Subject: A home robot for our next customers

We are a small firm that builds service robots to order. Most customers want a single machine: a care home, a university group, a show flat. They now ask for a full-size humanoid robot that walks on two legs, fetches things with five-fingered hands and passes them to people. We expect to build 30 a year.

It works indoors on level floors, at 10 to 35 °C. It must pass a 700 mm doorway, be no taller than 1.7 m, and reach at least 550 mm from shoulder to fingertip. It takes things from any surface between 450 and 900 mm high. Each hand carries 2.5 kg, also at arm's length, and picks up a 500 g bottle between thumb and fingertip. Two people have to lift it into a van, so 35 kg is the limit.

We want an hour of ordinary use from a charge. Our chargers are for 48 V lithium packs, give 3 A and end in a two-pin GX16 plug. For set-up the robot hangs from our gantry, on two strap hooks of 12 mm round steel.

Anyone standing near it must be able to stop it. One button has to take the power off every drive, even if one switch has stuck.

It should look at home in a living room. Light blue is our house colour, but customers often ask for another, or for a changed cover, and covers will get broken in falls.

Parts and labour should stay under €40,000 a robot. We have our own mills, lathes and an assembly room. Around us are firms for castings, sheet metal, plastics, printing, rubber, gears, springs, circuit boards and coatings.

The designer's answer:

**What the loads ask of the joints**

I size the legs for a robot of 30 kg, 294 N, and 35 kg, 343 N, with both hands full. The arms are sized by 2.5 kg in the palm of a straight arm. The palm lies 240 + 235 + 78 = 553 mm from the shoulder, so the load alone asks 24.5 N × 0.553 m = 13.6 N m. The 450 mm table sets the leg travel, because the robot must crouch to reach it.

**Twenty-seven axes, twenty-one from one family**

Each leg has six axes, each arm six, the neck two and the waist one. Complete bought joints would be the largest item on a €40,000 bill. The firm has lathes, so I buy the motors, gear sets and bearings and turn the housings here. Three diameters, 58, 80 and 95 mm, cover 21 joints. Twelve of them share the smallest motor, flange, hub and shields. Neck and forearm twist carry little and take bought 46 mm servos of 2.5 N m.

In every module a crossed roller bearing carries the output, so no second support is needed at most joints. The bores grow toward the back, so all seats are turned in one chucking.

**A shoulder that fits under a sleeve**

The medium module gives 1.25 × 16 × 0.95 = 19.0 N m, but it is 80 mm across and its motor weighs 383 g. The small motor with a third gear stage gives 0.42 × 49 × 0.927 = 19.1 N m at 58 mm and 162 g, and is only 7 mm longer than with two stages. I take the small one for shoulder pitch and roll. The arm's own weight adds an estimated 5.4 N m to the 13.6, so the rated torque is used up. The peak is 54 N m.

The elbow and arm twist have 10.0 N m. The load asks 24.5 × 0.313 = 7.7 at the elbow, which leaves 2.3 for forearm and hand. The wrist's screw cylinder gives 150 N on a lever of at least 18 mm, 2.7 N m, against 1.9 from the load.

**Hips that share the sideways load**

On one leg, the foot stands under the body's middle, 80 mm from the hip's roll axis: 294 × 0.080 = 23.5 N m. With a level roll axis and an upright yaw axis, the roll drive would carry all of it, over its rated 19.0. I lean both axes 45 degrees, so each takes 23.5 × 0.707 = 16.6. With full hands this becomes 19.4, just over the rating, but a step is short and the peak is 53. The price is that turning on the spot needs both drives, and the range is small.

**The knee motor sits in the thigh**

A 95 mm drive on the knee axis would make a thick knee. It would also have about seven times the swing inertia about the hip that it has 115 mm below it. So the drive sits high and turns the shin through a crank and rod as a parallelogram. The lever never falls below about 27 mm, so the peak of 74 N m puts 2.8 kN in the rod.

Crouched with both shins 30 degrees forward, each knee holds 147 N × 0.172 m = 25.3 N m of its rated 26.6. With full hands it is 29.5, so the robot can't stay there long; the time has to be worked out from the motor's heating. Hip pitch has 21 N m rated and 59 peak.

**Two small motors for both ankle axes**

One motor on each ankle axis would put a medium or a three-stage small module at the ankle itself, where its mass swings furthest. Instead, two small modules in the shin push a heel bar through rods. Moving together they pitch the foot with 6.39 × 2 × 42/32 = 16.8 N m; opposed they roll it with 14.8. Standing on the foot's long edge asks 294 × 0.040 = 11.8. In pitch, the load may lie 57 mm ahead of the ankle continuously and 163 mm at peak.

**Fingers that keep their grip**

Each hand has six drives inside it, so no tendons cross the wrist. The screw actuators lock themselves, so curled fingers stay closed when power goes. A finger gets 100 N × 5 mm = 0.5 N m. From straight, its linked tip turns about 1.5 times as fast as its root, so the middle of a long finger's pad moves as if it were 70 mm from the knuckle, and presses with 7.1 N. With rubber pads and a friction of 0.7, a pinch holds 2 × 0.7 × 7.1 = 10 N, about 1 kg. Heavier things are carried in the closed hand or on hooked fingers. Palm and fingers are printed PA12, and their strength and creep under 2.5 kg are still to be calculated.

**A metal frame under covers that may break**

Load-bearing shells would save parts, but every fall or changed cover would then touch the joints' alignment. So 7075 aluminium carries the loads from joint to joint as far as the wrist, mostly milled from plate and billet: castings would need patterns, and at 30 a year the parts still change. The torso is a box of milled sides, base and neck bridge, closed by laser-cut 6061 panels that also hold the electronics. The pelvis post stands on two legs of 12 × 16 mm. Both hip pitch drives at peak bend it with 118 N m. Where a blind M3 thread enters the back of each leg, that is 118 N m / 827 mm³ = 143 MPa, before the holes' notch effect. A notch factor of 2 makes it 286 MPa, above the 160 or so that 7075 bears in the long run. Unless a fatigue sum with walking loads clears them, the inertial unit's screws must leave the legs.

The covers are PA12, printed from powder, mostly with walls of 1.5 mm, and painted. Moulding would need dozens of tools for 30 sets a year, and every customer's change would need another. The visor is clear printed resin under dark translucent paint, since the camera looks through it.

**Power, stop and cables**

A 48 V, 10 Ah pack sits in the backpack and feeds a power board. Two switches in series feed all 39 drives, and each contact of the stop button opens one of them. The button stands in a dish low on the back, so a backward fall misses it.

Five cables, each with power and CAN, run to the trunk and limbs and chain from drive to drive. At each joint that a limb's cable crosses, it is held on both sides with slack between; at the wrist, the hold on the forearm's side is only a plug, so the forearm link must get a cable tie.

I leave out brakes, which would add weight and length to 21 modules. The robot must therefore crouch or hang before it is switched off. Two M8 eyes beside the neck, 20 mm inside, take the gantry's hooks.

**Building and opening it**

Modules are built first, mostly from the back of the housing. Then come pelvis and hips, the legs as finished groups, the torso frame, the head, the torso's covers with the battery, and last the arms, from the shoulder outward. Cables are tied before the shells close. The helmet lifts off after two screws. With the backpack and battery off, a hand reaches the power board's fuses and plugs.

**Check against the brief**

- Doorway 700 mm: met, about 470 mm over the shoulder caps.
- Height 1.7 m: met, 1.52 m with soft knees and 1.53 m straight.
- Reach 550 mm: met, 643 mm to the middle fingertip.
- Surfaces 450 to 900 mm: geometry met at the fingertips; the full crouch brings the shoulder to about 960 mm, and 510 mm below it the arm reaches √(643² − 510²) = 392 mm forward. Balance there and the way past the knees are to be tested.
- 2.5 kg a hand at arm's length: not shown. The shoulder needs 19.0 N m of its rated 19.1, and 5.4 of that is estimated. The arm must be weighed and the drive tested warm; if it falls short, it needs a longer motor.
- 500 g pinch: met on paper, about 1 kg. I still doubt the thumb actuator's force at speed; to be tested.
- Mass 35 kg: met; the parts add up to about 26 kg, and the legs are sized for 30.
- An hour's use: 480 Wh allows 480 W on average; to be tested.
- Charger: met, with a two-pin GX16 socket for 5 A and a 48 V lithium pack.
- Hooks: 12 mm steel fits the 20 mm eyes, rated 140 kg each, but the straps must spread outward to pass the head. The gantry's hook spacing is still to be asked; it may need a spreader bar.
- Stop with one stuck switch: met in the circuit, to be tested. A standing robot then sinks, and could fall on someone close by. Before release, the legs must get their own pair of switches, each with its own hardware timer, so that the stop cuts all other drives at once but the legs only after a crouch; the delay, and whether the crouched robot stays up unpowered, have to be tested.
- Stop within reach of anyone near: met only in part. The button is on the back, about 1 m up, so a person in front has to reach round the robot. A second button like it must go on the chest before release.
- Walking on level floors, and 10 to 35 °C: to be tested, above all the driver boards under their closed covers.
- Colours and changed covers: met by printing and painting.
- €40,000: not costed; parts and labour must be priced before release. Own modules, shared parts and covers without moulds serve it.

Weak spots that stay open: hip yaw of 19 degrees each way, a wrist of 25, and knee and hip pitch ranges that are short for such a robot; whether its motions fit them has to be worked out. The thumb has about 5 degrees of play each way, and needs tighter seats for its servo and horn. The arm sleeve can touch the chest at 10 degrees inward, and the turned head can touch an eye or the chest when it nods; the controller must keep both away. The hip roll and yaw drives are still uncovered. At up to 53 N m they can crush a finger, so a padded fabric cover must keep fingers out of the gaps round them before release; whether it holds off a pushing finger, and the drives' heat under it, have to be tested. The knuckle comb and arm link take more milling set-ups than they need. The model still lacks the legs' own pair of switches with their timers, the second stop button on the chest, the padded cover round the hip drives, the cable tie on the forearm link and the tighter seats in the thumb.

design.py (build123d, millimetres) builds the pieces and their assembly, and ends with product, the parts list, where each made piece names the folder of its shop programs. Part 1 of 5:

FILE: design.py
"""Home humanoid, 1520 tall: 27 body axes, two six-drive hands, printed shells on a billet aluminium frame.

The robot faces -x, and its left side is -y. A link's pieces are drawn about the link's own joint, for the left side,
with the robot standing straight; the right side is the mirror image.
"""
import functools
import math
from bisect import bisect
from contextlib import contextmanager
from dataclasses import dataclass, replace
from itertools import accumulate

from build123d import *


X, Y, Z = Vector(1, 0, 0), Vector(0, 1, 0), Vector(0, 0, 1)
CUT, KEEP = Mode.SUBTRACT, Mode.INTERSECT
BOTH = (-1, 1)


def spot(x, y, z, way=Z, across=None):
    """A place on a face, with its z pointing out of the face."""
    return Location(Plane((x, y, z), x_dir=across or (Y if abs(way.X) > 0.9 else X), z_dir=way))


def polar(radius, angle):
    return radius * math.cos(math.radians(angle)), radius * math.sin(math.radians(angle))


def bolt_circle(pcd, count, start=0, z=0):
    return [Pos(*polar(pcd / 2, start + 360 * k / count), z) for k in range(count)]


# ---------------------------------------------------------------- skeleton
THIGH, SHIN, ANKLE_HEIGHT = 300, 344, 62
HIP_X, HIP_Y, LEG_Y, HIP_LEAN = -5, 80, 101, 45
HIP_RISE = 129  # pitch centre to the roll axis, along the yaw axis
WAIST_Z = 265  # above the hip pitch centre
SHOULDER_X, SHOULDER_Y, SHOULDER_Z = -4, 180, 260  # from the waist
UPPER_ARM, FOREARM = 240, 235
NECK_X, NECK_Z, NECK = -8, 311, 69
RANGES = {  # from standing straight
    "waist": (-42, 42), "neck yaw": (-60, 60), "neck pitch": (-30, 30),
    "shoulder pitch": (-60, 170), "shoulder roll": (-10, 130), "arm twist": (-90, 90), "elbow": (0, 130), "forearm twist": (-90, 90), "wrist": (-25, 25),
    "hip roll": (-36, 32), "hip yaw": (-19, 19), "hip pitch": (-40, 87), "knee": (-5, 103), "ankle pitch": (-20, 30), "ankle roll": (-20, 20),
    "index": (0, 90), "middle": (0, 90), "ring": (0, 90), "little": (0, 90), "thumb swing": (0, 90), "thumb curl": (0, 90)}
STANCE = {"hip pitch": 4, "knee": 14, "ankle pitch": 10, "thumb curl": 25}
POSE = {
    "": {},
    "left": {**STANCE, "shoulder pitch": -40, "shoulder roll": 32, "arm twist": -35, "elbow": 109, "forearm twist": -32, "wrist": 14},
    "right": {**STANCE, "shoulder pitch": -2, "shoulder roll": 7, "elbow": 12, "thumb swing": 30}}
HIP_Z = ANKLE_HEIGHT + SHIN * math.cos(math.radians(STANCE["ankle pitch"])) + THIGH * math.cos(math.radians(STANCE["hip pitch"]))

# ---------------------------------------------------------------- fits and fastenings
PITCH = {2: 0.4, 2.5: 0.45, 3: 0.5, 4: 0.7, 5: 0.8, 6: 1, 8: 1.25, 16: 1}
CLEAR = {2: 2.4, 2.2: 2.4, 2.5: 2.9, 2.9: 3.4, 3: 3.4, 4: 4.5, 5: 5.5, 6: 6.6}
HEAD = {2: 3.8, 2.2: 4.2, 2.5: 4.5, 2.9: 5.5, 3: 5.5, 4: 7, 5: 8.5}
LEAD_IN, SLIP, PRESS, SEAT, BOND = 0.4, 0.04, 0.04, 0.02, 0.05  # every bearing's outer ring also lies against a shoulder
GRIP = 3  # metal under a sunk screw head; every thread in metal gets threadlocker, pivot screws and rod ends the strong grade
WALL, SEAM, BOSS, PRINT_PLAY = 1.5, 0.6, 9.4, 0.3  # printed shells
PUSH_PLAY, SLOT_TRAVEL, WIDE_HOLE = 0.2, 0.6, 3.8  # in prints: a push fit; a slot's length over its width; for M3 screws that lie far apart
LEAD = {"Arm": 3.5, "Leg": 4.5, "Hand": 3}
TIE, CLIP_WIDTH, CLIP_REACH, BAND = 2.5, 6, 7, 1  # a tie's width; a P-clip's width, and from its screw to the cable; the thickness of both
TIE_SLOT = (TIE + 1, BAND + 1)


# ---------------------------------------------------------------- joint modules
@dataclass(frozen=True)
class Size:
    """A joint module. Its axis is z, the housing's face is z = 0, the output looks up, and the cables leave toward +x."""
    name: str
    od: float
    bearing: tuple  # output bearing: bore, outside, width; the housing's pilot has its outside diameter
    m: float  # screws of both bolt circles
    mount: tuple  # the housing's bolt circle and count
    output: tuple  # the flange's bolt circle and count
    flange: float
    pilot: float
    plate: float  # thickness of the plate that carries it
    out: float  # height of the flange's face
    waist: float = 0
    face: float = 0  # the housing's front wall
    under: float = 0  # underside of the flange's head
    hexagon: float = 0  # the carrier's stub
    teeth: tuple = ()  # face width of each planet stage, the output stage first
    motor: tuple = ()  # stator outside, stack, end winding, stator bore, rotor bore, bare rim
    torque: tuple = ()  # the motor's rated and peak N m
    cover_m: float = 0
    centre_m: float = 0  # the screw that draws flange and carrier onto the bearing's inner ring
    lock: float = 0  # thread of the ring that clamps the outer ring
    pinned: bool = False  # a dowel on the bolt circle clocks the housing on its plate

    case = property(lambda s: s.name + " long" * (len(s.teeth) > 2))
    gear = property(lambda s: LOCK_ROOM + sum(s.teeth) + CARRIER_PLATE * (len(s.teeth) - 1) + GEAR_PLAY)
    nose = property(lambda s: -s.face - s.gear)
    lock_end = property(lambda s: 0.3 - s.face)
    stub = property(lambda s: s.face + s.out - FLANGE_WEB - 0.5)
    stack_top = property(lambda s: s.nose - FRONT_WALL - COIL_GAP - s.motor[2])
    stack_end = property(lambda s: s.stack_top - s.motor[1])
    end = property(lambda s: s.stack_end - 8)
    collar = property(lambda s: COVER_LUG + RAMP * (s.od - s.waist))
    ring = property(lambda s: s.motor[0] - 2)
    pitch = property(lambda s: s.ring - 5)
    mount_spots = property(lambda s: bolt_circle(*s.mount, 180 / s.mount[1]))
    pin_spots = property(lambda s: [Pos(-s.mount[0] / 2, 0)] * s.pinned)
    output_spots = property(lambda s: bolt_circle(*s.output, 0, s.out))
    dowel_spot = property(lambda s: Pos(*polar(s.output[0] / 2, 180 / s.output[1]), s.out))
    cover_spots = property(lambda s: bolt_circle((s.od + s.motor[0]) / 2, 3, 60, s.end))


SMALL = Size("S", 58, (25, 41, 8), 3, (50, 4), (30, 6), 36, 18, 6, 7, 52.6, 9, -0.5, 15, (5, 3), (50, 14, 4, 35, 26, 1.6), (0.42, 1.2), 2, 5, 45)
LONG = replace(SMALL, teeth=(7, 3.5, 3), mount=(50, 8), pinned=True)  # the shoulders' three stages; eight screws hold 75 N m by friction
MEDIUM = Size("M", 80, (30, 55, 10), 4, (68, 6), (40, 6), 50, 28, 7, 9, 73, 12, 2, 21, (6, 4), (70, 18, 5, 51, 40, 2), (1.25, 3.5), 2.5, 6, 60)
LARGE = Size("L", 95, (40, 65, 10), 5, (82, 6), (50, 6), 60, 38, 8, 9, 88, 12, 2, 30, (7, 5), (85, 13, 5.5, 63, 51, 2.2), (1.4, 3.9), 2.5, 6, 72)
SERVO = Size("servo", 46, (20, 30, 0), 3, (39, 4), (20, 4), 28, 10, 6, 7)
SERVO_LENGTH = 40
STAGES = {16: (4, 4), 20: (4, 5), 25: (5, 5), 49: (3.5, 3.5, 4)}  # of each ratio, the output stage first
STAGE_EFFICIENCY, CARRIER_PLATE, GEAR_PLAY = 0.975, 1.5, 0.3
FRONT_WALL, COIL_GAP = 1.2, 1  # the front shield, and its gap to the potted winding
LOCK_ROOM, LOCK_RING, LOCK_PITCH, LOCK_LIP = 3, 2.8, 1, 2.5
FLANGE_WEB, STUB_CORNER, STUB_THREAD = 3, 2.1, 8
PILOT_HEIGHT, DOWEL = 2, (3, 6)
ROTOR_BEARING = (10, 19, 5)  # 6800
WAVE_WASHER, WAVE_ROOM = (15, 18.6, 0.2, 1.4), 1  # bore, outside, thickness and height; the gap that it works in
AIR_GAP, SUN_SHANK, SPINDLE = 0.6, 6, 2
RING_MAGNET, END_MAGNET, POLES = (8, 20, 1.5), (4, 2), 14  # the ring has as many poles as the motors
ROTOR_CHIP = (0, -RING_MAGNET[1] / 2 - 0.3)  # just outside the ring's rim, where its field turns in the board's plane: 52 mT radial, 62 tangential
SHIELD, COVER, COVER_WALL = 2, 12, 1.2
COVER_STEP = (-16, 2.5)  # edge and depth of the step in the small cover's back, where the upper ankle rod passes
COVER_LUG, RAMP = 7, 0.75  # the housing's length round the cover's screws; its ramps' length to their step in diameter
BOARD_D, BOARD_T, BOARD_DROP = 46, 1.6, 6
BOARD_SCREWS, BOARD_POST = [(0, 19), (0, -19)], 5
BOARD_PLUG, PLUG_BAY = (20, 7.6), (9.5, 15.3)  # mouths of the two XT30 (2+2) sockets; back and half width of their bay
PHASE_PADS = [(-18.2, 8.2 * k) for k in (1, 0, -1)]

# ---------------------------------------------------------------- pelvis and hips, about the middle between the hip pitch centres
HIP_CROSS = Pos(HIP_X, 0, 0) * Rot(0, HIP_LEAN, 0) * Pos(0, 0, HIP_RISE)  # x along the roll axes, z along the yaw axes
ROLL_FACE, YAW_FACE = -65, -5
ROLL_SEAT = spot(ROLL_FACE, 0, 0, X, Y)
YAW_SEAT = spot(0, 0, YAW_FACE, -Z, -X)
YAW_CLOCK = Rot(0, 0, 60)  # the cable window looks inward
CRADLE_HALF, CRADLE_WALL, CHEEK = 42, 7, 2
CRADLE_BACK = ROLL_FACE + MEDIUM.out
CRADLE_TAIL, STRUT_D = 50, 13
TIE_FACE = CRADLE_TAIL + 1.1
CHEEK_OUTLINE = [(CRADLE_BACK - 1, -24, 3), (-20, -24, 10), (38, -22, 4), (38, 19, 4), (CRADLE_BACK - 1, 19, 3)]
CHEEK_HOLES = [(CRADLE_BACK + CRADLE_WALL / 2, z) for z in (-17, 11)] + [(x, YAW_FACE - MEDIUM.plate / 2) for x in (-20, 20)]
CHEEK_SCREWS = {k: [spot(x, k * CRADLE_HALF, z, Y * k) for x, z in CHEEK_HOLES] for k in BOTH}
HIP_CLIP = spot(-25, 17, -36, -X, -Z)
BUFFER_SEAT, BUFFER_D, BUFFER_REACH = spot(ROLL_FACE - 37, 0, 0, -Z), 20, 58
POST_HALF, POST_BACK, POST_NOSE, DECK = 25, 46, -32, 9
POST_DEPTH, POST_KINK, POST_WINDOW = 16, 154, (26, 116, 8, 0, 194)  # depth and lower end of its two legs, and the window between them
POST_SCREWS = [spot(ROLL_FACE, k * 18, z, X) for k in BOTH for z in (-14, 22)]
IMU, IMU_SEAT = (40, 18, 9), spot(POST_BACK, 0, 204, X)
IMU_HOLES = bolt_circle(34, 2)
WAIST_ROWS = [(152, -102, 102, -70, 98), (168, -109, 109, -79, 104), (195, -115, 115, -89, 109), (240, -116, 116, -97, 112), (WAIST_Z + 8, -115, 115, -101, 113)]
WAIST_ARCH = [(-130, 140), (-130, 166), (-44, 160), (-6, 200, 30), (22, 218, 30), (66, 206, 40), (104, 166, 10), (130, 196), (130, 140)]
WAIST_SPLIT = 20
WAIST_SCREWS = {-1: [spot(POST_NOSE, k * 18, WAIST_Z - 6, -X) for k in BOTH], 1: [spot(POST_BACK, k * 18, WAIST_Z - 4, X) for k in BOTH]}
PORT_SEAT, PORT_WINDOW, PORT_PITCH, PORT_D = spot(96, 0, 225, X), (112, 40), 76, 16

# ---------------------------------------------------------------- thigh, about the hip pitch centre; +y is inward
THIGH_FACE = 17
THIGH_BACK = THIGH_FACE + LARGE.plate
THIGH_RIM, BRACKET_RIB, WEB = (3, 16), (5, 9), 2.5  # the channels' flanges, thick and high
KNEE_DRIVE = (-12, -114)
HIP_SEAT = spot(0, THIGH_FACE, 0, Y, -X)
KNEE_SEAT = spot(KNEE_DRIVE[0], THIGH_FACE, KNEE_DRIVE[1], Y, -X)
KNEE_LEVER, KNEE_LEVER_ANGLE = 46, -45  # the rod keeps a lever of 27 at both ends of the range
KNEE_LUG = polar(KNEE_LEVER, KNEE_LEVER_ANGLE)
KNEE_ROD = math.dist(KNEE_DRIVE, (0, -THIGH))
KNEE_BEARING, KNEE_MAIN_BEARING = (20, 32, 7), (20, 42, 12)  # 6804, and 6004 on the rod's side
KNEE_HUB, KNEE_BARREL, KNEE_FLANGE = 47, 36, (68, 5)
KNEE_NOSE, KNEECAP_WALL, KNEECAP_RIBS = -51, 2, 21  # the thigh plate's front edge; the ribs' distance from the middle
KNEE_HUB_HOLES = bolt_circle(58, 4, 45)
KNEE_RING, KNEE_DISC, CAP = 70, (58, 1.5), 3
THIGH_SCREWS = [spot(x, THIGH_FACE, z, -Y) for x, z in ((-43, 55), (56, 46), (-53, -76), (34, -82), (-60, -242), (4, -245))]
LINER_SCREWS = [spot(x, THIGH_BACK, z, Y) for x, z in ((-66, -20), (52, -46), (-58, -196))]
KNEECAP_SCREWS = [spot(-46, THIGH_BACK, z - THIGH, Y) for z in (12, -4)]
THIGH_ROWS = [  # down the thigh: front, back, inside, outside, fullness, widest line
    (-82, -20, 8, -8, 14, 2.4, 3), (-79, -34, 25, -20, 28, 2.6, 3), (-68, -56, 47, -36, 46, 3, 3), (-52, -73, 67, -45, 58, (3.4, 4), 3), (-30, -85, 86, -49, 63, (3.5, 5), 3),
    (5, -93, 99, -50, 64, (3.5, 5), 3), (44, -95, 94, -51, 65, (3.5, 5), 3), (92, -95, 71, -51, 65, (3.6, 5), 3), (143, -93, 47, -50, 64, (3.8, 5), 3),
    (184, -90, 34, -49, 58, (3.4, 5), 3), (226, -86, 30, -48, 49, (3.2, 5), 3), (264, -80, 27, -46, 42, (3.2, 5), 3)]
THIGH_SPLIT, SHIN_SPLIT = 8, 23
KNEECAP_ROWS = [(-35, -78, 30, -41, 41, 4), (-10, -82, 30, -41, 41, 4), (15, -76, 30, -40, 40, 3.8), (30, -63, 30, -36, 36, 3.4), (40, -48, 30, -30, 30, 3)]

# ---------------------------------------------------------------- shin about the knee, and foot about the ankle
SHIN_GAP = THIGH_BACK + 1
SHIN_OUT = SHIN_GAP + SMALL.plate
LUG_FACE = SHIN_GAP + LARGE.plate
ANKLE_DRIVE_Z = {-1: -92, 1: -164}
ANKLE_SEATS = {k: spot(0, k * SHIN_GAP, z, Y * k, -X) for k, z in ANKLE_DRIVE_Z.items()}
ANKLE_RODS = {-1: 256, 1: 184}  # the cranks swing equally far both ways
ANKLE_CRANK, CRANK_TIP, HEEL_LEVER, HEEL_HALF = 32, 6, 42, 30
ROD_END = dict(ball=11, eye=16, width=5, neck=7, half=7, reach=33, m=5, thread=20, screwed=10)
ROD_FLATS, ROD_SETBACK, LOCK_NUT = 8, ROD_END["reach"] - ROD_END["screwed"], 2.5
SHIN_SPACERS = [(-8, -212), (0, -290)]
SHIN_CLIP = spot(-24, SHIN_GAP, -46, -Y, Z)
SHIN_SCREWS = {k: [spot(x, k * SHIN_OUT, z, Y * k) for x, z in ((-24, -56), (-28, -128), (-6, -240))] for k in BOTH}
# to clear the ankle cranks
SHIN_ROWS = [(42, -58, 36, -52, 52, 3.4), (70, -63, 48, -61, 61, 4.4), (110, -63, 55, -62, 62, 4.8), (180, -54, 57, -61, 61, 4.6), (240, -42, 57, -54, 54, 4.6), (290, -34, 57, -51, 51, 4.6)]
CROSS_HALF, LUG = 16, 6
FOOT_LENGTH, FOOT_WIDTH, HEEL, FOOT_PLATE, SOLE = 243, 80, 72, 4, 3
FOOT_TOP = SOLE + FOOT_PLATE - ANKLE_HEIGHT
FOOT_SKIN, FOOT_RIB, FOOT_RIB_STEPS = 1.6, (27.4, 30.8), ((-72, 14, 12), (-112, 32, 8), (-140, 32, 4))  # the ribs' sides; front, back and height of each step
FOOT_SCREWS = [spot(x, k * 21, FOOT_TOP, -Z) for x in (-30, 29) for k in BOTH]
SHOE_SCREWS = [spot(x, 0, FOOT_TOP) for x in (-140, 60)]
SHOE_ROWS = [(HEEL - FOOT_LENGTH, -34, 34, -20, 20, 3), (-110, -40, 40, -27, 27, 3), (-50, -40, 40, -40, 40, 3.5), (10, -40, 40, -42, 42, 4), (HEEL, -38, 38, -36, 36, 4)]

# ---------------------------------------------------------------- torso, about the waist
FRAME_X, FRAME_Y, PANEL = 50, 100, 3
FRAME_OUT = FRAME_Y + SMALL.plate
SIDE_RIM, RIM_END, SIDE_CROWN = (3, 13), 104, 66  # the side plates' flange, thick and high, and its lower end; their top round the shoulder
BASE_TOP = 18
WAIST_SEAT = spot(0, 0, BASE_TOP, -Z, X)
SHOULDER_SEAT = spot(SHOULDER_X, -FRAME_Y, SHOULDER_Z, -Y, -Z)
ARM_CABLE_HOLE, ARM_CABLE_WAY = spot(28, -FRAME_Y, 234, -Y), 17  # the way passes the cable's plug
WAIST_CLIP = spot(4 - FRAME_X, -FRAME_Y, 52, Y, Z)
BRIDGE_Z = NECK_Z - SERVO.out
NECK_SEAT = spot(NECK_X, 0, BRIDGE_Z, Z, X)
BASE_SCREWS = {k: [spot(x, k * FRAME_Y, BASE_TOP - MEDIUM.plate / 2, Y * k) for x in (-38, -13, 13, 38)] for k in BOTH}
PANEL_HOLES = [(k * (FRAME_Y + SMALL.plate / 2), z) for k in BOTH for z in (24, 122, 220)] + [(k * 16, BRIDGE_Z + SERVO.plate / 2) for k in BOTH]
PANEL_SCREWS = {k: [spot(k * FRAME_X, y, z, X * k) for y, z in PANEL_HOLES] for k in BOTH}
EYE_X, EYE_Y, EYE_Z = -4, 75, 318
EYE = dict(m=8, shank=13, collar=20, rise=6, outer=36, inner=20)  # DIN 580 M8
VENT_Z, VENT_D, VENT_PITCH, VENT_SLOT = 117, 88, 8, 3.4
FAN, FAN_DEPTH, FAN_HOLES = 60, 15, 50
FAN_SEAT = spot(0, -FRAME_Y, VENT_Z, Y)
FAN_SPOTS = [Pos(a * FAN_HOLES / 2, a * FAN_HOLES / 2) for a in BOTH]
STANDOFF = 8
UNITS = {  # seat on a panel, size, pitch of its four screws
    "Computer": (spot(-FRAME_X - PANEL - STANDOFF, 0, 172, -X), (100, 79, 32), (86, 90)),
    "Converter": (spot(-FRAME_X - PANEL, 0, 62, -X), (62, 40, 14), (50, 50)),
    "Motion controller": (spot(-FRAME_X, 0, 142, X), (70, 56, 16), (58, 66)),
    "Battery": (spot(FRAME_X + PANEL, 0, 150, X), (112, 150, 84), (96, 164))}
UNIT_FOOT = 3
POWER_DEPTH = 40  # the power board faces the back panel's window: with the battery off, a hand reaches its plugs and fuses
POWER_SEAT, POWER_BOARD, POWER_HOLES = spot(FRAME_X - POWER_DEPTH, 0, 152, X), (120, 110), (110, 100)
POWER_PLUGS = {"battery": (-46.4, 39), "charger": (44.5, 49), "converter": (49.5, 37), "24 V": (49, 16), "computer": (50, 7), "controller": (50, -2), "right fan": (50, -10), "lights": (50, -18),
               "CAN": (22, -17), "radio stop": (-46, 25), "stop button": (-46, 16), "main switch": (-46, 7), "brake resistor": (-48, -9), "left fan": (-50, -22),
               "left leg": (-38, -48), "left arm": (-19, -48), "trunk": (0, -48), "right arm": (19, -48), "right leg": (38, -48)}
RESISTOR_SEAT, RESISTOR_HOLES = spot(FRAME_X, -84, 79, -X), [Pos(k * 9.9, k * 9.15) for k in BOTH]  # as the HS25 housing has them
STOP_SOCKET = spot(FRAME_X + PANEL, -50, 250, X)
BATTERY_SOCKET, XT60_BODY, XT60_FLANGE, XT60_HOLES = spot(FRAME_X + PANEL, -14, 248, X), (18.6, 11.2, 12), (34, 16), bolt_circle(25, 2)  # AMASS XT60E-M, in the open above the battery
SPEAKER_SEAT, SPEAKER = spot(-FRAME_X - PANEL, 0, 256, -X), (40, 12)
CHEST_SCREWS = [spot(-FRAME_X - PANEL, k * 72, z, X) for k in BOTH for z in (50, 206)]
BACK_SCREWS = [spot(FRAME_X + PANEL, k * y, z, X) for k in BOTH for y, z in ((44, 44), (22, 280))]
PACK_SCREWS = [spot(FRAME_X + PANEL, k * 66, z, X) for k in BOTH for z in (84, 232)]
TORSO_FULL = (3.8, 2.7)  # back, front
TORSO_ROWS = [(10, -116, 116, -103, 117), (40, -116, 116, -109, 117), (102, -121, 121, -123, 113), (153, -127, 127, -126, 109), (215, -131, 131, -120, 101),
              (260, -130, 130, -107, 89), (290, -123, 123, -88, 77), (306, -110, 110, -72, 68), (315, -92, 92, -61, 59), (319, -70, 70, -48, 46)]
COLLAR_ROWS = [(298, -92, 92, -70, 71, 2.3), (314, -75, 75, -64, 66, 2.2), (324, -60, 60, -63, 59, 2.1), (340, -54, 54, -62, 52, 2)]
COLLAR_TOP, NECK_HOLE, ARM_HOLE = [(-70, 311), (-10, 319), (15, 328), (60, 339)], 102, 101
BACK_WINDOW = (148, 208, 160)  # wide, high, middle
PACK_ROWS = [(30, 72, 146, 154), (74, 83, 148, 164), (135, 86, 150, 169), (203, 86, 149, 165), (242, 85, 144, 155), (273, 82, 129, 138), (292, 78, 108, 116), (300, 74, 84, 92)]  # height, half width, corner, crown
HANDLE = [(116, 268), (142, 299, 9), (161, 282, 9), (148, 240), (130, 247)]
HANDLE_HALF, HANDLE_GAP = 52, 36
PACK_WEB = [(FRAME_X + PANEL + 1, 84), (76, 84), (180, 204), (180, 310), (104, 310), (104, 262), (FRAME_X + PANEL + 1, 232)]
PACK_DISH, DISH = spot(165, 0, 103, X), 32
# The stop button lies below the battery and 11 short of the backpack's crown, so that a fall misses it; its head stands proud of a dish of its own
STOP_SEAT, STOP_HEAD = spot(148, 46, 52, X), (24, 10)

# ---------------------------------------------------------------- neck about the yaw flange, head about the pitch axis
NOD_FACE = -17
NOD_SEAT = spot(0, NOD_FACE, 0, -Y, Z)
NECK_FOOT = 5
COWL_SCREWS = [spot(k * 22, 6, NECK_FOOT) for k in BOTH]
COWL_ROWS = [(NECK_FOOT, -36, 36, -42, 46, 2.6), (24, -36, 36, -40, 48, 2.8), (45, -36, 36, -37, 51, 3), (69, -36, 36, -36, 56, 3), (92, -35, 35, -34, 50, 3)]
COWL_WINDOW = [(-40, 100), (-40, 58), (-17, 58), (-13, 24, 8), (16, 24, 20), (33, 52, 25), (33, 100)]
HEAD_ROWS = [(-24, -44, 44, -88, 40, 2.4), (-10, -52, 52, -98, 52, 2.4), (12, -59, 59, -102, 62, 2.3), (49, -67, 67, -106, 70, 2.3), (80, -69, 69, -107, 73, 2.3), (172, -68, 68, -106, 74, 2.3)]
HEAD_DOME = (80, "dome")
VISOR_LINE = [(4, 190), (-10, 138), (-56, 100), (-58, -40), (-130, -40), (-130, 190)]
EAR, EAR_BOSS, EAR_FLOOR, EAR_OUT, EAR_DISC = (-6, 75), 66, 63, 72, (72, 4)
SIDE_PLATE = [(-120, 0), (-78, 5, 5), (-67, 78, 60), (-79, 124, 10), (-42, 162, 34), (20, 132, 70), (45, 84, 70), (49, 43, 3), (32, 30, 2), (27, 75), (-27, 44), (-45, -1, 5), (-88, -12), (-120, -12)]
SIDE_FACET = [(-76, -20), (-62, 78, 60), (-73, 123, 8), (-41, 156, 30), (16, 128, 64), (40, 83, 64), (44, 45, 2), (-40, -20)]  # stands above the plate's border
CROWN_HALF, CROWN_STEPS = 44, (8, 36, 60, 84)  # the ridges' edges, in degrees about the ear
SKULL_SCREWS = [spot(EAR[0] + k * 12, NOD_FACE - SERVO.out - SERVO.plate, EAR[1], -Y) for k in BOTH]
LIGHT_BOARD, LIGHT_LEAD, LIGHT_SCREWS = 50, 16, [(-9, 9), (9, 9)]
CAMERA, CAMERA_SEAT, CAMERA_HOLES = (90, 25, 25), spot(-58, 0, 75, -X), 45

# ---------------------------------------------------------------- arm, about the shoulder; forearm about the elbow
YOKE_FACE = SHOULDER_Y - FRAME_Y - SMALL.out
YOKE_SEAT = spot(0, YOKE_FACE + SMALL.out, 0, -Y)
YOKE_BASE, YOKE_ARM = 7, 8
COLLAR_SCREWS = [spot(-26, YOKE_FACE - YOKE_BASE, k * 8, -Y) for k in BOTH]
COLLAR_TIE = spot(37, 56, 0, X, Y)
LIFT_FACE, TWIST_FACE, ELBOW_FACE, TURN_FACE = -30, -95, -28, -80
LIFT_SEAT = spot(LIFT_FACE, 0, 0, -X, -Y - Z)  # its sockets look down and outward, under the cap
LIFT_RIM, TWIST_RIM = (59, 67), (66, 72, 10)  # the bracket's two collars: inside, outside, height
LIFT_RIM_STEPS = [(14, 4), (19, 7.5), (23.5, 12)]  # from the middle, and high: the twist module rises between them to go in
STRAP_HALF, STRAP_BACK = 14, LIFT_FACE - 10
TWIST_SEAT = spot(0, 0, TWIST_FACE, -Z, X)
ELBOW_SEAT = spot(0, ELBOW_FACE, 0, -Y, -Z)
TURN_SEAT = spot(0, 0, TURN_FACE, -Z, Y)
LINK_FOOT = 5
TWIST_CLIP, ARM_CLIP = spot(33, 7, TWIST_FACE - SMALL.plate / 2, X, Z), spot(0, -21, -154, Y, Z)
ELBOW_CLIP, FOREARM_CLIP = spot(-21, 0, TURN_FACE - SERVO.plate / 2, -X, Y), spot(-14, 0, -104, -X, Y)
CAP_SCREWS = [spot(STRAP_BACK, k * 8, -42, -X) for k in BOTH]
SLEEVE_SCREWS = [spot(STRAP_BACK, k * 7, -86, -X) for k in BOTH]
CAP_ROWS = [  # height, half width, half width of the outer face, inside, shoulder line, outside
    (-113, 37, 18, 38, 17, 41), (-96, 46, 25, 38, 20, 55), (-70, 54, 32, 38, 18, 52), (-40, 60, 40, 38, 15, 49), (-5, 59, 47, 38, 14, 45), (15, 56, 46, 35, 12, 39), (31, 53, 43, 26, 6, 27), (40, 50, 41, 16, 0, 13)]
CAP_HEM = [(-50, -125), (-50, -111), (-38.5, -111), (-33, -105.5, 12), (-25, -103), (-14, -84, 40), (12, -52, 30), (31, -36, 10), (31, 50), (70, 50), (70, -125)]
CAP_CHEEK = [(-48, -40), (-48, -26), (-36.5, 17, 34), (0, 42), (5, 42), (32, 31), (70, 31), (70, -40)]  # beside the slots the rim ends in a land of about 1
CAP_PANEL, RIB_PITCH = [(-33, 6), (-33, -30, 20), (-19, -88, 6), (19, -88, 6), (33, -30, 20), (33, 6)], 16
SLEEVE_ROWS = [(50, -49, 49, -42, 44, 2.3), (75, -47, 47, -42, 44, 2.2), (101, -44, 44, -41, 42, 2.2), (125, -41, 41, -41, 41, 2)]
ARM_ROWS = [(126, -41, 41, -41, 41, 2), (160, -44, 42, -43, 43, 2.4), (195, -45, 43, -44, 44, 3), (240, -43, 43, -44, 44, 2.8), (272, -40, 41, -42, 42, 2.4)]
ARM_SCOOP = [(-60, 112), (-14, 69, 20), (0, 56, 6), (-4, 20), (28, 0), (38, -40), (-60, -40)]  # about the elbow; room for the folded forearm
ARM_SKIRT = [(30.5, -17), (20.5, -33)]  # from the middle, and from the elbow: the shell's edge behind the elbow, below the ear's web
ELBOW_EAR, EAR_RIM, EAR_FACE, ELBOW_RING, ELBOW_DISC, DRUM = 75, 35, 44, 64, (42, 1.5), 70
ARM_PLATE = ELBOW_FACE - SMALL.out - SMALL.plate
ARM_SCREWS = [spot(k * 8, ARM_PLATE, 25 - UPPER_ARM, -Y) for k in BOTH]
ARM_TIES = [spot(k * 28, 1, -140, Y) for k in BOTH]
ELBOW_ROWS = [(40, -33, 33, -36, 36, 2.4), (48, -39, 39, -40, 40, 2.3), (62, -42, 42, -41, 41, 2.2), (92, -43, 43, -42, 42, 2)]
FOREARM_ROWS = [(93, -43, 43, -42, 42, 2), (102, -43, 44, -42, 42, 2), (116, -46, 48, -42, 42, 2.1), (140, -45, 48, -41, 41, 2.2), (188, -39, 43, -35, 35, 2.3), (212, -33, 38, -31, 31, 2.3), (222, -29, 34, -28, 28, 2.3)]
ELBOW_FOOT = 27
ELBOW_SCREWS = [spot(k * 6, ELBOW_FOOT, TURN_FACE - 3, Y) for k in BOTH]
SPINE_HALF = 4
FOREARM_SCREWS = [spot(0, SPINE_HALF + 1.5, z, Y) for z in (-130, -190)]
WRIST_ANCHOR, WRIST_LEVER, WRIST_PLANE, WRIST_PIN = (16, -112), 20, -13, (6, 20)
FOREARM_BOARD, FOREARM_BOARD_SEAT, FOREARM_BOARD_HOLES = (60, 24), spot(-3, -SPINE_HALF - 3, -172, -Y, Z), [Pos(x, 0) for x in (10, -25)]
CUFF_TOP, CUFF_END, CUFF_D, HAND_PILOT = -12, -17, 50, 20
HAND_CABLE_HOLE, HAND_CABLE_WAY = spot(-13, 0, CUFF_TOP, -Z), 8  # the way passes the cable's plug
HAND_SCREWS = bolt_circle(31.5, 4, 45, CUFF_END)

# ---------------------------------------------------------------- hand, about the wrist; a finger about its knuckle, curling toward +y
KNUCKLE_Z, FINGER_PITCH, FINGER_HALF, PHALANX = -98, 17.5, 7, 30
FINGERS = {name: (k - 1.5) * FINGER_PITCH for k, name in enumerate(("index", "middle", "ring", "little"))}
TIP_LENGTH = {"long": 40, "short": 33}
TONGUE, FINGER_SLOT, LINK_X = 1.8, 3.4, 2.1
LINK_ROOT, LINK_TIP = (3.5, 3), (-4.5, 3.5)  # from the knuckle, and from the middle joint
FINGER_LINK = math.dist(LINK_ROOT, (LINK_TIP[0], LINK_TIP[1] - PHALANX))
FINGER_LEVER, PIVOT, SMALL_PIN = 5, 2, 1.5  # the pins are coiled spring pins, which a punch drives out
DRIVE_PIN = (-FINGER_LEVER, FINGER_LEVER)
DRIVE_D, FINGER_DRIVE, THUMB_DRIVE, THUMB_DRIVE_WIDTH = 10, 56, 31, 17
DRIVE_NOSE, DRIVE_TAIL, DRIVE_SWING = 11, 2.5, 1.8  # knuckle to nose; pivot to back end; how far the nose swings
PALM_ROWS = [(17, -29, 29, -18, 18, 3), (31, -33.5, 33.5, -18, 16, 4), (70, -36, 36, -16, 15, 4.5), (88, -37, 37, -13, 14, 5)]
COMB, COMB_BAR = 3, (0.6, 12)
COMB_RELIEF = 12  # the comb's recess opens so wide into each actuator's pocket
COMB_SCREWS = [spot(k * FINGER_PITCH, 1, DRIVE_NOSE, -Z) for k in (-1, 0, 1)]  # on the palm's side of the line of the actuators' thrust
HAND_BACK = [(-35, -95), (-34, -66, 30), (-25, -28, 6), (17, -30, 6), (23, -68, 14), (36, -82, 6), (35, -95)]
HAND_BACK_BOSS, HAND_BACK_SCREWS = 5, [spot(x, -10, z, Y) for x, z in ((0, -60), (0, -76))]  # from the palm's side
HAND_BOARD, HAND_BOARD_SEAT, GALLERY_Z = (30, 18), spot(8.5, 2.5, -60.5, Y), -47
LID, LID_SEAT, LID_SCREWS = (36, 44, 2.5), spot(8.5, 12.5, -57, Y), [Pos(0, k * 18) for k in BOTH]
PAD, FINGER_PAD, PALM_PAD = 2, (8, 17, 3.5), (33, 29, 4)  # rubber
TIP_PADS = {length: spot(0, 6, 14 - length, Y) for length in TIP_LENGTH.values()}
THUMB_PAD = Pos(0, 5, -20) * Rot(-9, 0, 0) * spot(0, 0, 0, Y)
THUMB_AXIS, THUMB_HUB, THUMB_LEAN, THUMB_BASE, THUMB_TIP = (-23, 13), (-42, -24), 50, 50, 36
THUMB_SERVO, THUMB_FLATS, THUMB_HORN, THUMB_LEAD = (12, 43), 10, (7, 10.5), -30
THUMB_FACE, THUMB_ROOM = THUMB_HUB[0] - 1.8, 11.4
THUMB_FRAME = Pos(0, 0, -30) * Rot(0, THUMB_LEAN, 0) * Pos(0, 0, -THUMB_BASE) * Rot(0, 0, -90)

DOWN = Plane((0, 0, 0), x_dir=-Z, z_dir=-Y)  # rows run down a limb: front, back, inside, outside
UP = Plane((0, 0, 0), x_dir=Z, z_dir=X)  # rows run up the body: side, side, front, back


# ================================================================ sculpted bodies
def section(x, y0, y1, z0, z1, n, mid, slope, side):
    """The outline across X at x: y0 to y1 wide at height mid, z0 to z1 high. n: 2 an ellipse, 3 full, 6 nearly square; (above, below) if they differ. Both halves lean in from mid by slope, the draft."""
    y, half, edges = (y0 + y1) / 2, (y1 - y0) / 2, []
    for high, power in zip((z1 - mid, z0 - mid), n if isinstance(n, tuple) else (n, n)):
        if abs(high) < 1e-6:
            edges.append(Edge.make_line((x, y1, mid), (x, y0, mid)))
            continue
        lean = min(slope * abs(high), 0.6 * half)
        turns = [k * math.pi / 400 for k in range(401)]
        rise = [abs(math.sin(t)) ** (2 / power) if 0 < k < 400 else 0 for k, t in enumerate(turns)]
        fine = [Vector(x, y + (half - lean * r) * math.copysign(abs(math.cos(t)) ** (2 / power), math.cos(t)), mid + high * r) for t, r in zip(turns, rise)]
        run = [0, *accumulate((b - a).length for a, b in zip(fine, fine[1:]))]
        spots = [(bisect(run, s := run[-1] * k / 12) - 1, s) for k in range(1, 12)]
        points = [fine[0], *(fine[i] + (fine[i + 1] - fine[i]) * ((s - run[i]) / (run[i + 1] - run[i])) for i, s in spots), fine[-1]]
        ways = [Vector(0, -lean, way * high).normalized() * (run[-1] / 12) for way in (1, -1)]
        edges.append(Edge.make_spline(points, ways, parameters=list(range(13)), scale=False))
    return Wire([edges[side < 0], Edge.make_line((x, y0, mid), (x, y1, mid))] if side else edges)


def rounded(s, depth, how):
    """Rows that close the end s over depth: a "dome", a barrel about "y" or "z" (which narrows at its tip, for draft), or "flat" with an edge of that radius."""
    x, y0, y1, z0, z1, n, mid = s
    y, out = (y0 + y1) / 2, []
    for f in (0.12, 0.2, 0.3, 0.4, 0.5, 0.6, 0.7, 0.8, 0.87, 0.93, 0.97, 0.99, 1):
        fy, fz = {"dome": (f, f), "y": (1, f), "z": (f, 1 - (1 - f) ** 4 * 1.3), "flat": (1, 1)}[how]
        edge = abs(depth) * (1 - f) * (how == "flat")
        out.append((x + depth * (1 - math.sqrt(1 - f * f)), y + (y0 - y) * fy + edge, y + (y1 - y) * fy - edge, mid + (z0 - mid) * fz + edge, mid + (z1 - mid) * fz - edge, n, mid))
    return out


def even(rows):
    """Rows at even steps, on curves that pass through the given ones and never overshoot them: a loft through uneven sections bulges."""
    flat = [(*r[:5], *(r[5] if isinstance(r[5], tuple) else (r[5], r[5])), r[6]) for r in rows]
    steps = [math.hypot(b[0] - a[0], max(abs(v - u) for u, v in zip(a[1:5], b[1:5]))) for a, b in zip(flat, flat[1:])]
    rates = [[(v - u) / h for u, v in zip(a, b)] for a, b, h in zip(flat, flat[1:], steps)]
    slopes = [rates[0], *([2 * p * q / (p + q) if p * q > 0 else 0 for p, q in zip(a, b)] for a, b in zip(rates, rates[1:])), rates[-1]]
    out, count = [], min(max(round(sum(steps) / 15), 20), 40)
    for i in range(count):
        s, k = i * sum(steps) / (count - 1), 0
        while k < len(steps) - 1 and s > steps[k]:
            s, k = s - steps[k], k + 1
        t, h = s / steps[k], steps[k]
        r = [(1 + 2 * t) * (1 - t) ** 2 * a + t * (1 - t) ** 2 * h * p + t * t * (3 - 2 * t) * b + t * t * (t - 1) * h * q for a, b, p, q in zip(flat[k], flat[k + 1], slopes[k], slopes[k + 1])]
        out.append((*r[:5], (r[5], r[6]), r[7]))
    return out


def laid(rows, wall, start, end, past):
    rows = [(*r[:5], r[5] if len(r) > 5 else 2.5, r[6] if len(r) > 6 else (r[3] + r[4]) / 2) for r in rows]
    if wall:
        slope = lambda k, i: (rows[min(k + 1, len(rows) - 1)][i] - rows[max(k - 1, 0)][i]) / (rows[min(k + 1, len(rows) - 1)][0] - rows[max(k - 1, 0)][0])
        rows = [(r[0], *(r[i] + wall * math.hypot(1, slope(k, i)) * (1 if i % 2 else -1) for i in range(1, 5)), *r[5:]) for k, r in enumerate(rows)]
    for way, how in ((1, start), (-1, end)):
        first, rest = (rows[0], rows[1:]) if way > 0 else (rows[-1], rows[-2::-1])
        first = (first[0] + way * (wall if how else -past * bool(wall)), *first[1:])
        rows = ((rounded(first, way * max(how[0] - wall, 1), how[1]) if how else [first]) + rest)[::way]
    return even(rows)


def body(rows, wall=0.0, start=None, end=None, side=0, past=1.0, draft=1.5, at=Plane.XY):
    """A smooth solid along X through rows (x, y0, y1, z0, z1, n, mid); n and mid may be left off; mid = z0 (a flat bottom) is for solid bodies with square or dome ends only.
    start, end: (depth, "dome", "y", "z" or "flat") closes that end inside the first or last x, round or with an edge radius, and the next row lies further in than depth; None cuts it square and leaves it open.
    With wall: the room inside, which runs past an open end. side: 1 or -1 gives only what lies above or below mid; a room then reaches 1 past it, so that a half shell is the one less the other. at: where X, Y and Z lie."""
    rows = [(*r[:6], r[6] - side * bool(wall)) for r in laid(rows, wall, start, end, past)]
    near = [(rows[max(k - 1, 0)], rows[min(k + 1, len(rows) - 1)]) for k in range(len(rows))]
    steep = [min(math.hypot(1, max(abs(b[1] - a[1]), abs(b[2] - a[2])) / (b[0] - a[0])), 4) for a, b in near]
    return Solid.make_loft([at * section(*r, math.tan(math.radians(draft)) * s, side) for r, s in zip(rows, steep)])


def faceted(rows, corners, count=14):
    """A body with soft creases: corners(row) gives the section at the height row[0]; the rows are eased into steps that are finer toward both ends."""
    rates = [[(v - u) / (b[0] - a[0]) for u, v in zip(a, b)] for a, b in zip(rows, rows[1:])]
    slopes = [rates[0], *([2 * p * q / (p + q) if p * q > 0 else 0 for p, q in zip(a, b)] for a, b in zip(rates, rates[1:])), rates[-1]]
    wires = []
    for i in range(count):
        z = rows[0][0] + (rows[-1][0] - rows[0][0]) * (i / (count - 1) - 0.08 * math.sin(2 * math.pi * i / (count - 1)))
        k = min(max(bisect([r[0] for r in rows], z) - 1, 0), len(rows) - 2)
        h = rows[k + 1][0] - rows[k][0]
        t = (z - rows[k][0]) / h
        row = [(1 + 2 * t) * (1 - t) ** 2 * a + t * (1 - t) ** 2 * h * p + t * t * (3 - 2 * t) * b + t * t * (t - 1) * h * q for a, b, p, q in zip(rows[k], rows[k + 1], slopes[k], slopes[k + 1])]
        wires.append(Pos(0, 0, z) * outline(corners(*row[1:])).outer_wire())
    return Solid.make_loft(wires)


# ================================================================ sketches and features
def outline(points):
    """A sketch through corners (x, y), or (x, y, radius) where they are rounded."""
    stops = []
    for before, here, after in zip(points[-1:] + points[:-1], points, points[1:] + points[:1]):
        p = Vector(here[:2])
        a, b = (Vector(before[:2]) - p).normalized(), (Vector(after[:2]) - p).normalized()
        if len(here) < 3:
            stops.append([p])
            continue
        half = math.acos(a.dot(b)) / 2
        leg = here[2] / math.tan(half)
        stops.append([p + a * leg, p + (a + b).normalized() * (here[2] / math.sin(half) - here[2]), p + b * leg])
    return closed(stops)


def belt(circles):
    """A sketch wrapped anticlockwise round circles (x, y, radius); a negative radius makes a hollow."""
    normals = []
    for a, b in zip(circles, circles[1:] + circles[:1]):
        normals.append(math.degrees(math.atan2(b[1] - a[1], b[0] - a[0]) - math.acos((a[2] - b[2]) / math.dist(a[:2], b[:2]))))
    stops = []
    for (x, y, r), start, end in zip(circles, normals[-1:] + normals[:-1], normals):
        turn = (end - start) % 360 if r > 0 else -((start - end) % 360)
        stops.append([Vector(x, y) + Vector(polar(r, start + turn * f)) for f in (0, 0.5, 1)])
    return closed(stops)


def closed(stops):
    edges = []
    for here, after in zip(stops, stops[1:] + stops[:1]):
        edges += [Edge.make_three_point_arc(*here)] if len(here) == 3 else []
        edges += [Edge.make_line(here[-1], after[0])] if (here[-1] - after[0]).length > 1e-6 else []
    face = Face(Wire(edges))
    return face if face.normal_at().Z > 0 else -face


def blended(faces, radius):
    """Sketches joined into one, with a cutter's radius in the corners between them."""
    face = faces[0].fuse(*faces[1:]).clean().faces()[0]
    face = Face(face.outer_wire().offset_2d(radius).offset_2d(-radius))
    return face if face.normal_at().Z > 0 else -face


def box(x0, x1, y0, y1, radius=0):
    return outline([(x, y, radius)[:3 if radius else 2] for x, y in ((x0, y0), (x1, y0), (x1, y1), (x0, y1))])


def oblong(width, height, radius=0, x=0, y=0):
    return box(x - width / 2, x + width / 2, y - height / 2, y + height / 2, radius)


def disc(d, x=0, y=0):
    return Pos(x, y) * Face(Wire.make_circle(d / 2))


def hexagon(flats, radius=0):
    return outline([(*polar(flats / math.sqrt(3), 60 * k), radius)[:3 if radius else 2] for k in range(6)])


def mirrored(points):
    """A whole outline from its right half."""
    return points + [(-p[0], *p[1:]) for p in reversed(points)]


def along_z(faces, z0, z1, mode=Mode.ADD, at=Location()):
    """Extrudes sketches between two heights, at one place or several."""
    faces, places = faces if isinstance(faces, list) else [faces], at if isinstance(at, list) else [at]
    return extrude([place * Pos(0, 0, min(z0, z1)) * face for place in places for face in faces], abs(z1 - z0), mode=mode, clean=False)


def along_y(faces, y0, y1, mode=Mode.ADD):
    """The sketch is in (x, z)."""
    return along_z(faces, -y0, -y1, mode, Location(Plane.XZ))


def along_x(faces, x0, x1, mode=Mode.ADD):
    """The sketch is in (y, z)."""
    return along_z(faces, x0, x1, mode, Location(Plane.YZ))


def turned(points, mode=Mode.ADD):
    """Revolves a profile of (diameter, z) about z; a third number chamfers that corner."""
    corners, profile = [Vector(p[0] / 2, p[1]) for p in points], []
    for k, (p, here) in enumerate(zip(points, corners)):
        profile += [here + (q - here).normalized() * p[2] for q in (corners[k - 1], corners[(k + 1) % len(corners)])] if len(p) > 2 else [here]
    return revolve(Plane.XZ * outline([(p.X, p.Y) for p in profile]), Axis.Z, mode=mode)


def posts(spots, d, z0, z1):
    return [place * Pos(0, 0, min(z0, z1)) * Solid.make_cylinder(d / 2, abs(z1 - z0)) for place in spots]


def holes(spots, d, z0, z1):
    add(posts(spots, d, z0, z1), mode=CUT)


def slotted(spots, d, z0, z1):
    """Holes drawn out along y."""
    along_z(belt([(0, k * SLOT_TRAVEL / 2, d / 2) for k in BOTH]), z0, z1, CUT, spots)

def tapped(spots, m, screwed):
    """Blind threads for screws that go in so far: tapped 2 pitches, and drilled 4 pitches deeper."""
    holes(spots, m, 0, -screwed - 2 * PITCH[m])
    holes(spots, m - PITCH[m], 0, -screwed - 4 * PITCH[m])


def clearance(spots, m, grip, sunk=0):
    """Holes for screws that clamp so much, with their heads sunk."""
    holes(spots, CLEAR[m], 0, grip)
    if sunk:
        holes(spots, HEAD[m] + 1, grip, grip + sunk)


def countersunk(spots, m, grip):
    holes(spots, CLEAR[m], 0, grip)
    add([place * Pos(0, 0, grip - 0.65 * m) * Solid.make_cone(m / 2, 1.15 * m, 0.65 * m) for place in spots], mode=CUT)


def tie_slots(spots, d):
    """Two slots in a printed wall, for a tie round a cable along x."""
    along_z([oblong(*TIE_SLOT, 0, 0, k * (d + TIE_SLOT[1]) / 2) for k in BOTH], -COVER_WALL, 0, CUT, spots)


def on(seat, spots):
    return [seat * place for place in spots]


def housing_seat(size, seat):
    """The pilot bore and sunk screw holes in a plate that carries a module; the larger ones have pockets between the screws."""
    if size.od > SMALL.od:
        holes([seat * Rot(0, 0, k * 20) * at for at in size.mount_spots for k in BOTH], HEAD[size.m] + 2, WEB, size.plate)
    holes([seat], size.bearing[1], 0, size.plate)
    clearance(on(seat, size.mount_spots), size.m, GRIP, size.plate - GRIP)
    if size.pinned:
        holes(on(seat, size.pin_spots), DOWEL[0] + SLIP, 0, size.plate)


def output_seat(size, seat, thick, grip=GRIP):
    """The pilot bore, screw holes and a dowel hole for either side of the robot, in a plate that a module turns."""
    holes([seat], size.pilot, size.out, size.out + thick)
    clearance(on(seat, size.output_spots), size.m, grip, thick - grip)
    holes(on(seat, [size.dowel_spot, reflected(size.dowel_spot)]), DOWEL[0] + 0.1, 0, thick)


def reflected(place):
    """The place as seen in a mirror on the middle plane."""
    flip = lambda v: Vector(v.X, -v.Y, v.Z)
    plane = Plane(place)
    return Location(Plane(flip(plane.origin), x_dir=flip(plane.x_dir), z_dir=flip(plane.z_dir)))


def either_way(place):
    """The place, and its twin for the right side, where the same piece is turned round."""
    return [place, Rot(0, 0, 180) * reflected(place)]


def hollow(room, spots=(), reach=150):
    """Takes the room out of a shell, but for a boss at each screw."""
    add(room.cut(*posts(spots, BOSS, 0, reach)) if spots else room, mode=CUT)


def keep_side(way, at):
    """Keeps what lies beyond a plane, looking that way."""
    split(bisect_by=Plane(way * at, z_dir=way), keep=Keep.TOP)


def right_hand(piece):
    with BuildPart() as other:
        add(piece)
        mirror(about=Plane.XZ, mode=Mode.REPLACE)
    return other.part


# ================================================================ standard parts
def make_cap_screw(m, length):
    with BuildPart() as screw:
        turned([(0, -length), (m, -length), (m, 0), (HEAD[m], 0), (HEAD[m], m), (0, m)])
        along_z(hexagon(0.8 * m), 0.45 * m, m, CUT)
    return screw.part


def make_button_screw(m, length):
    with BuildPart() as screw:
        turned([(0, -length), (m, -length), (m, 0), (1.9 * m, 0), (1.6 * m, 0.34 * m), (0.85 * m, 0.55 * m), (0, 0.55 * m)])
        along_z(hexagon(0.62 * m), 0.22 * m, m, CUT)
    return screw.part


def make_countersunk_screw(m, length):
    with BuildPart() as screw:
        turned([(0, -length), (m, -length), (m, -0.62 * m), (2.24 * m, 0), (0, 0)])
        along_z(hexagon(0.62 * m), -0.44 * m, 0, CUT)
    return screw.part


def make_tapping_screw(d, length):
    with BuildPart() as screw:
        turned([(0, -length), (0.2 * d, -length), (d, 0.8 * d - length), (d, 0), (HEAD[d], 0), (HEAD[d], 0.83 * d, 0.33 * d), (0, 0.83 * d)])
        along_z(hexagon(0.7 * d), 0.4 * d, d, CUT)
    return screw.part


def make_shoulder_screw(d, length, m, thread):
    """Low head; the origin is the face that the shoulder seats on."""
    with BuildPart() as screw:
        turned([(0, -thread), (m, -thread, 0.1 * m), (m, 0), (d - SLIP, 0), (d - SLIP, length), (1.6 * d, length), (1.6 * d, length + 0.3 * d, LEAD_IN), (0, length + 0.3 * d)])
        along_z(hexagon(d / 2), length - 1, length + d, CUT)
    return screw.part


def make_pin(d, length):
    with BuildPart() as pin:
        turned([(0, 0), (d, 0, d / 10), (d, length, d / 10), (0, length)])
    return pin.part


def make_ring(bore, outside, width):
    with BuildPart() as ring:
        turned([(bore, 0), (outside, 0), (outside, width), (bore, width)])
    return ring.part


def make_race(bearing, outer):
    """One ring of a rolling bearing; the outer one carries the seals and the balls or rollers, which run in the inner one's groove."""
    bore, outside, width = bearing
    part = bore + (outside - bore) * (0.46 if bearing in (SMALL.bearing, MEDIUM.bearing, LARGE.bearing) else 0.32) + 0.1 * outer
    track = [(part, width), (part, width / 2 + 0.6), (part - 1.2, width / 2), (part, width / 2 - 0.6), (part, 0)]
    with BuildPart() as race:
        turned([*((outside if outer else bore, z, 0.3) for z in (0, width)), *track])
    return race.part


def make_bush(bore, outside, length, flange):
    """Flanged plain bush; the flange lies below z = 0."""
    with BuildPart() as bush:
        turned([(bore + SLIP, -1), (flange, -1), (flange, 0), (outside + PRESS, 0), (outside + PRESS, length - 1, 0.3), (bore + SLIP, length - 1)])
    return bush.part


def make_cable_tie(d):
    """Drawn tight round a cable along x and the strip of wall under it, whose face is z = 0; its tail is cut off."""
    loop = lambda more: outline(mirrored([(d / 2 + more, -COVER_WALL - more), (d / 2 + more, d + more, d / 2 + more - 0.1)]))
    with BuildPart() as tie:
        along_x(loop(BAND), -TIE / 2, TIE / 2)
        along_x(box(d / 2, d / 2 + 4, 0.2, 4), -TIE / 2 - BAND, TIE / 2 + BAND)
        along_x(loop(0), -TIE, TIE, CUT)
    return tie.part


def make_cable_clip(d):
    """P-clip; the origin is its screw, and the cable runs along x."""
    half, loop = CLIP_WIDTH / 2, BAND + d / 2
    near, far, bend = CLIP_REACH - loop, CLIP_REACH + loop, loop - 0.1
    with BuildPart() as clip:
        along_x(outline([(-half, 0), (far, 0, bend), (far, 2 * loop, bend), (near, 2 * loop, bend), (near, 2 * BAND), (-half, 2 * BAND)]), -half, half)
        along_x(disc(d, CLIP_REACH, loop), -half, half, CUT)
        clearance([Location()], 3, 2 * BAND)
    return clip.part


def make_insert():
    with BuildPart() as insert:
        turned([(3, -4), (4, -4), (4, 0), (3, 0)])
    return insert.part


def make_standoff(flats, m, length):
    with BuildPart() as standoff:
        along_z(hexagon(flats), 0, length)
        holes([Location()], m, 0, length)
    return standoff.part


def make_board_standoff(length):
    with BuildPart() as standoff:
        along_z(hexagon(5.5), 0, length)
        along_z(disc(3), -PANEL, 0)
        along_z(disc(3), length - 6, length, CUT)
    return standoff.part


# ================================================================ joint modules
def housing_blank(s):
    """As turned. Bearing, lock ring, ring gear, front shield and stator go in from the back, each against a shoulder."""
    _, seat, width = s.bearing
    tight, gears, run_out = seat - 2 * SEAT, -s.face - LOCK_ROOM, s.lock_end + 1.5 * LOCK_PITCH
    stator, neck = s.motor[0] + BOND, s.waist - s.motor[0] + s.ring
    with BuildPart() as blank:
        turned([(seat - 4, 1.5), (seat - SLIP, 1.5, LEAD_IN), (seat - SLIP, 0), (s.od, 0, LEAD_IN), (s.od, 4 - s.face), (neck, 4 - s.face - RAMP * (s.od - neck)),
                (neck, s.stack_top + 3), (s.waist, s.stack_top + 1.5), (s.waist, s.end + s.collar), (s.od, s.end + COVER_LUG), (s.od, s.end, 0.3),
                (stator, s.end, 0.3), (stator, s.stack_top), (s.ring, s.stack_top, 0.3), (s.ring, gears), (s.lock, gears), (s.lock, s.lock_end),
                (s.lock - LOCK_PITCH, s.lock_end), (s.lock - LOCK_PITCH, run_out), (tight, run_out, LEAD_IN), (tight, width - s.face), (seat - 4, width - s.face)])
    return blank.part


def make_housing(s):
    seat = s.bearing[1]
    with BuildPart() as housing:
        add(housing_blank(s))
        tapped(s.mount_spots, s.m, s.out - 2)
        if s.pinned:
            holes(s.pin_spots, DOWEL[0] - 0.02, 0, -DOWEL[1] / 2 - 1.5)
        else:
            holes([Rot(0, 0, k * 120 / s.mount[1]) * at for at in bolt_circle((s.od + seat) / 2, s.mount[1], 180 / s.mount[1]) for k in BOTH], round((s.od - seat) / 2 - 3.6), 0, 3 - s.face)  # lightening
        if s is not MEDIUM:  # under the shells, the rear collar is milled down to three lugs
            lugs = blended([disc(s.waist + 0.4), *(disc(8, at.position.X, at.position.Y) for at in s.cover_spots)], 8.5)
            along_z((disc(s.od + 10) - lugs).face(), s.end, s.end + s.collar, CUT)
        tapped([place * Rot(180, 0, 0) for place in s.cover_spots], s.cover_m, 5)
    return housing.part


def make_lock_ring(s):
    """Screwed into the housing with a pin spanner, it clamps the output bearing's outer ring."""
    bore = s.bearing[1] - 2 * LOCK_LIP
    with BuildPart() as ring:
        turned([(bore, -LOCK_RING), (s.lock, -LOCK_RING, 0.3), (s.lock, 0, 0.3), (bore, 0)])
        holes(bolt_circle(bore + 3.8, 2), 2, 0, -LOCK_RING)
    return ring.part


def flange_blank(s):
    bore, _, width = s.bearing
    top = s.out + PILOT_HEIGHT
    with BuildPart() as blank:
        turned([(0, 0.2 - s.face), (bore + 0.01, 0.2 - s.face, LEAD_IN), (bore + 0.01, width - s.face), (bore + 4, width - s.face), (bore + 4, s.under), (s.flange, s.under, 0.3),
                (s.flange, s.out, 0.3), (s.pilot - SLIP, s.out), (s.pilot - SLIP, top, LEAD_IN), (0, top)])
    return blank.part


def make_flange(s):
    """Its journal ends 0.2 short of the carrier, so that the centre screw clamps the bearing's inner ring between the two."""
    with BuildPart() as flange:
        add(flange_blank(s))
        along_z(hexagon(s.hexagon, STUB_CORNER), -s.face, s.out - FLANGE_WEB, CUT)  # the carrier's stub drives it
        countersunk([Pos(0, 0, s.out - FLANGE_WEB)], s.centre_m, FLANGE_WEB + PILOT_HEIGHT)
        holes(s.output_spots, s.m, 0, s.under - s.out)
        holes([s.dowel_spot], DOWEL[0] - 0.02, 0, -DOWEL[1] / 2 - 1.5)
        if s is not SMALL:
            holes([Rot(0, 0, 60 * k) * s.dowel_spot for k in range(1, 6)], 7, 0, 1 + s.under - s.out)  # lightening
    return flange.part
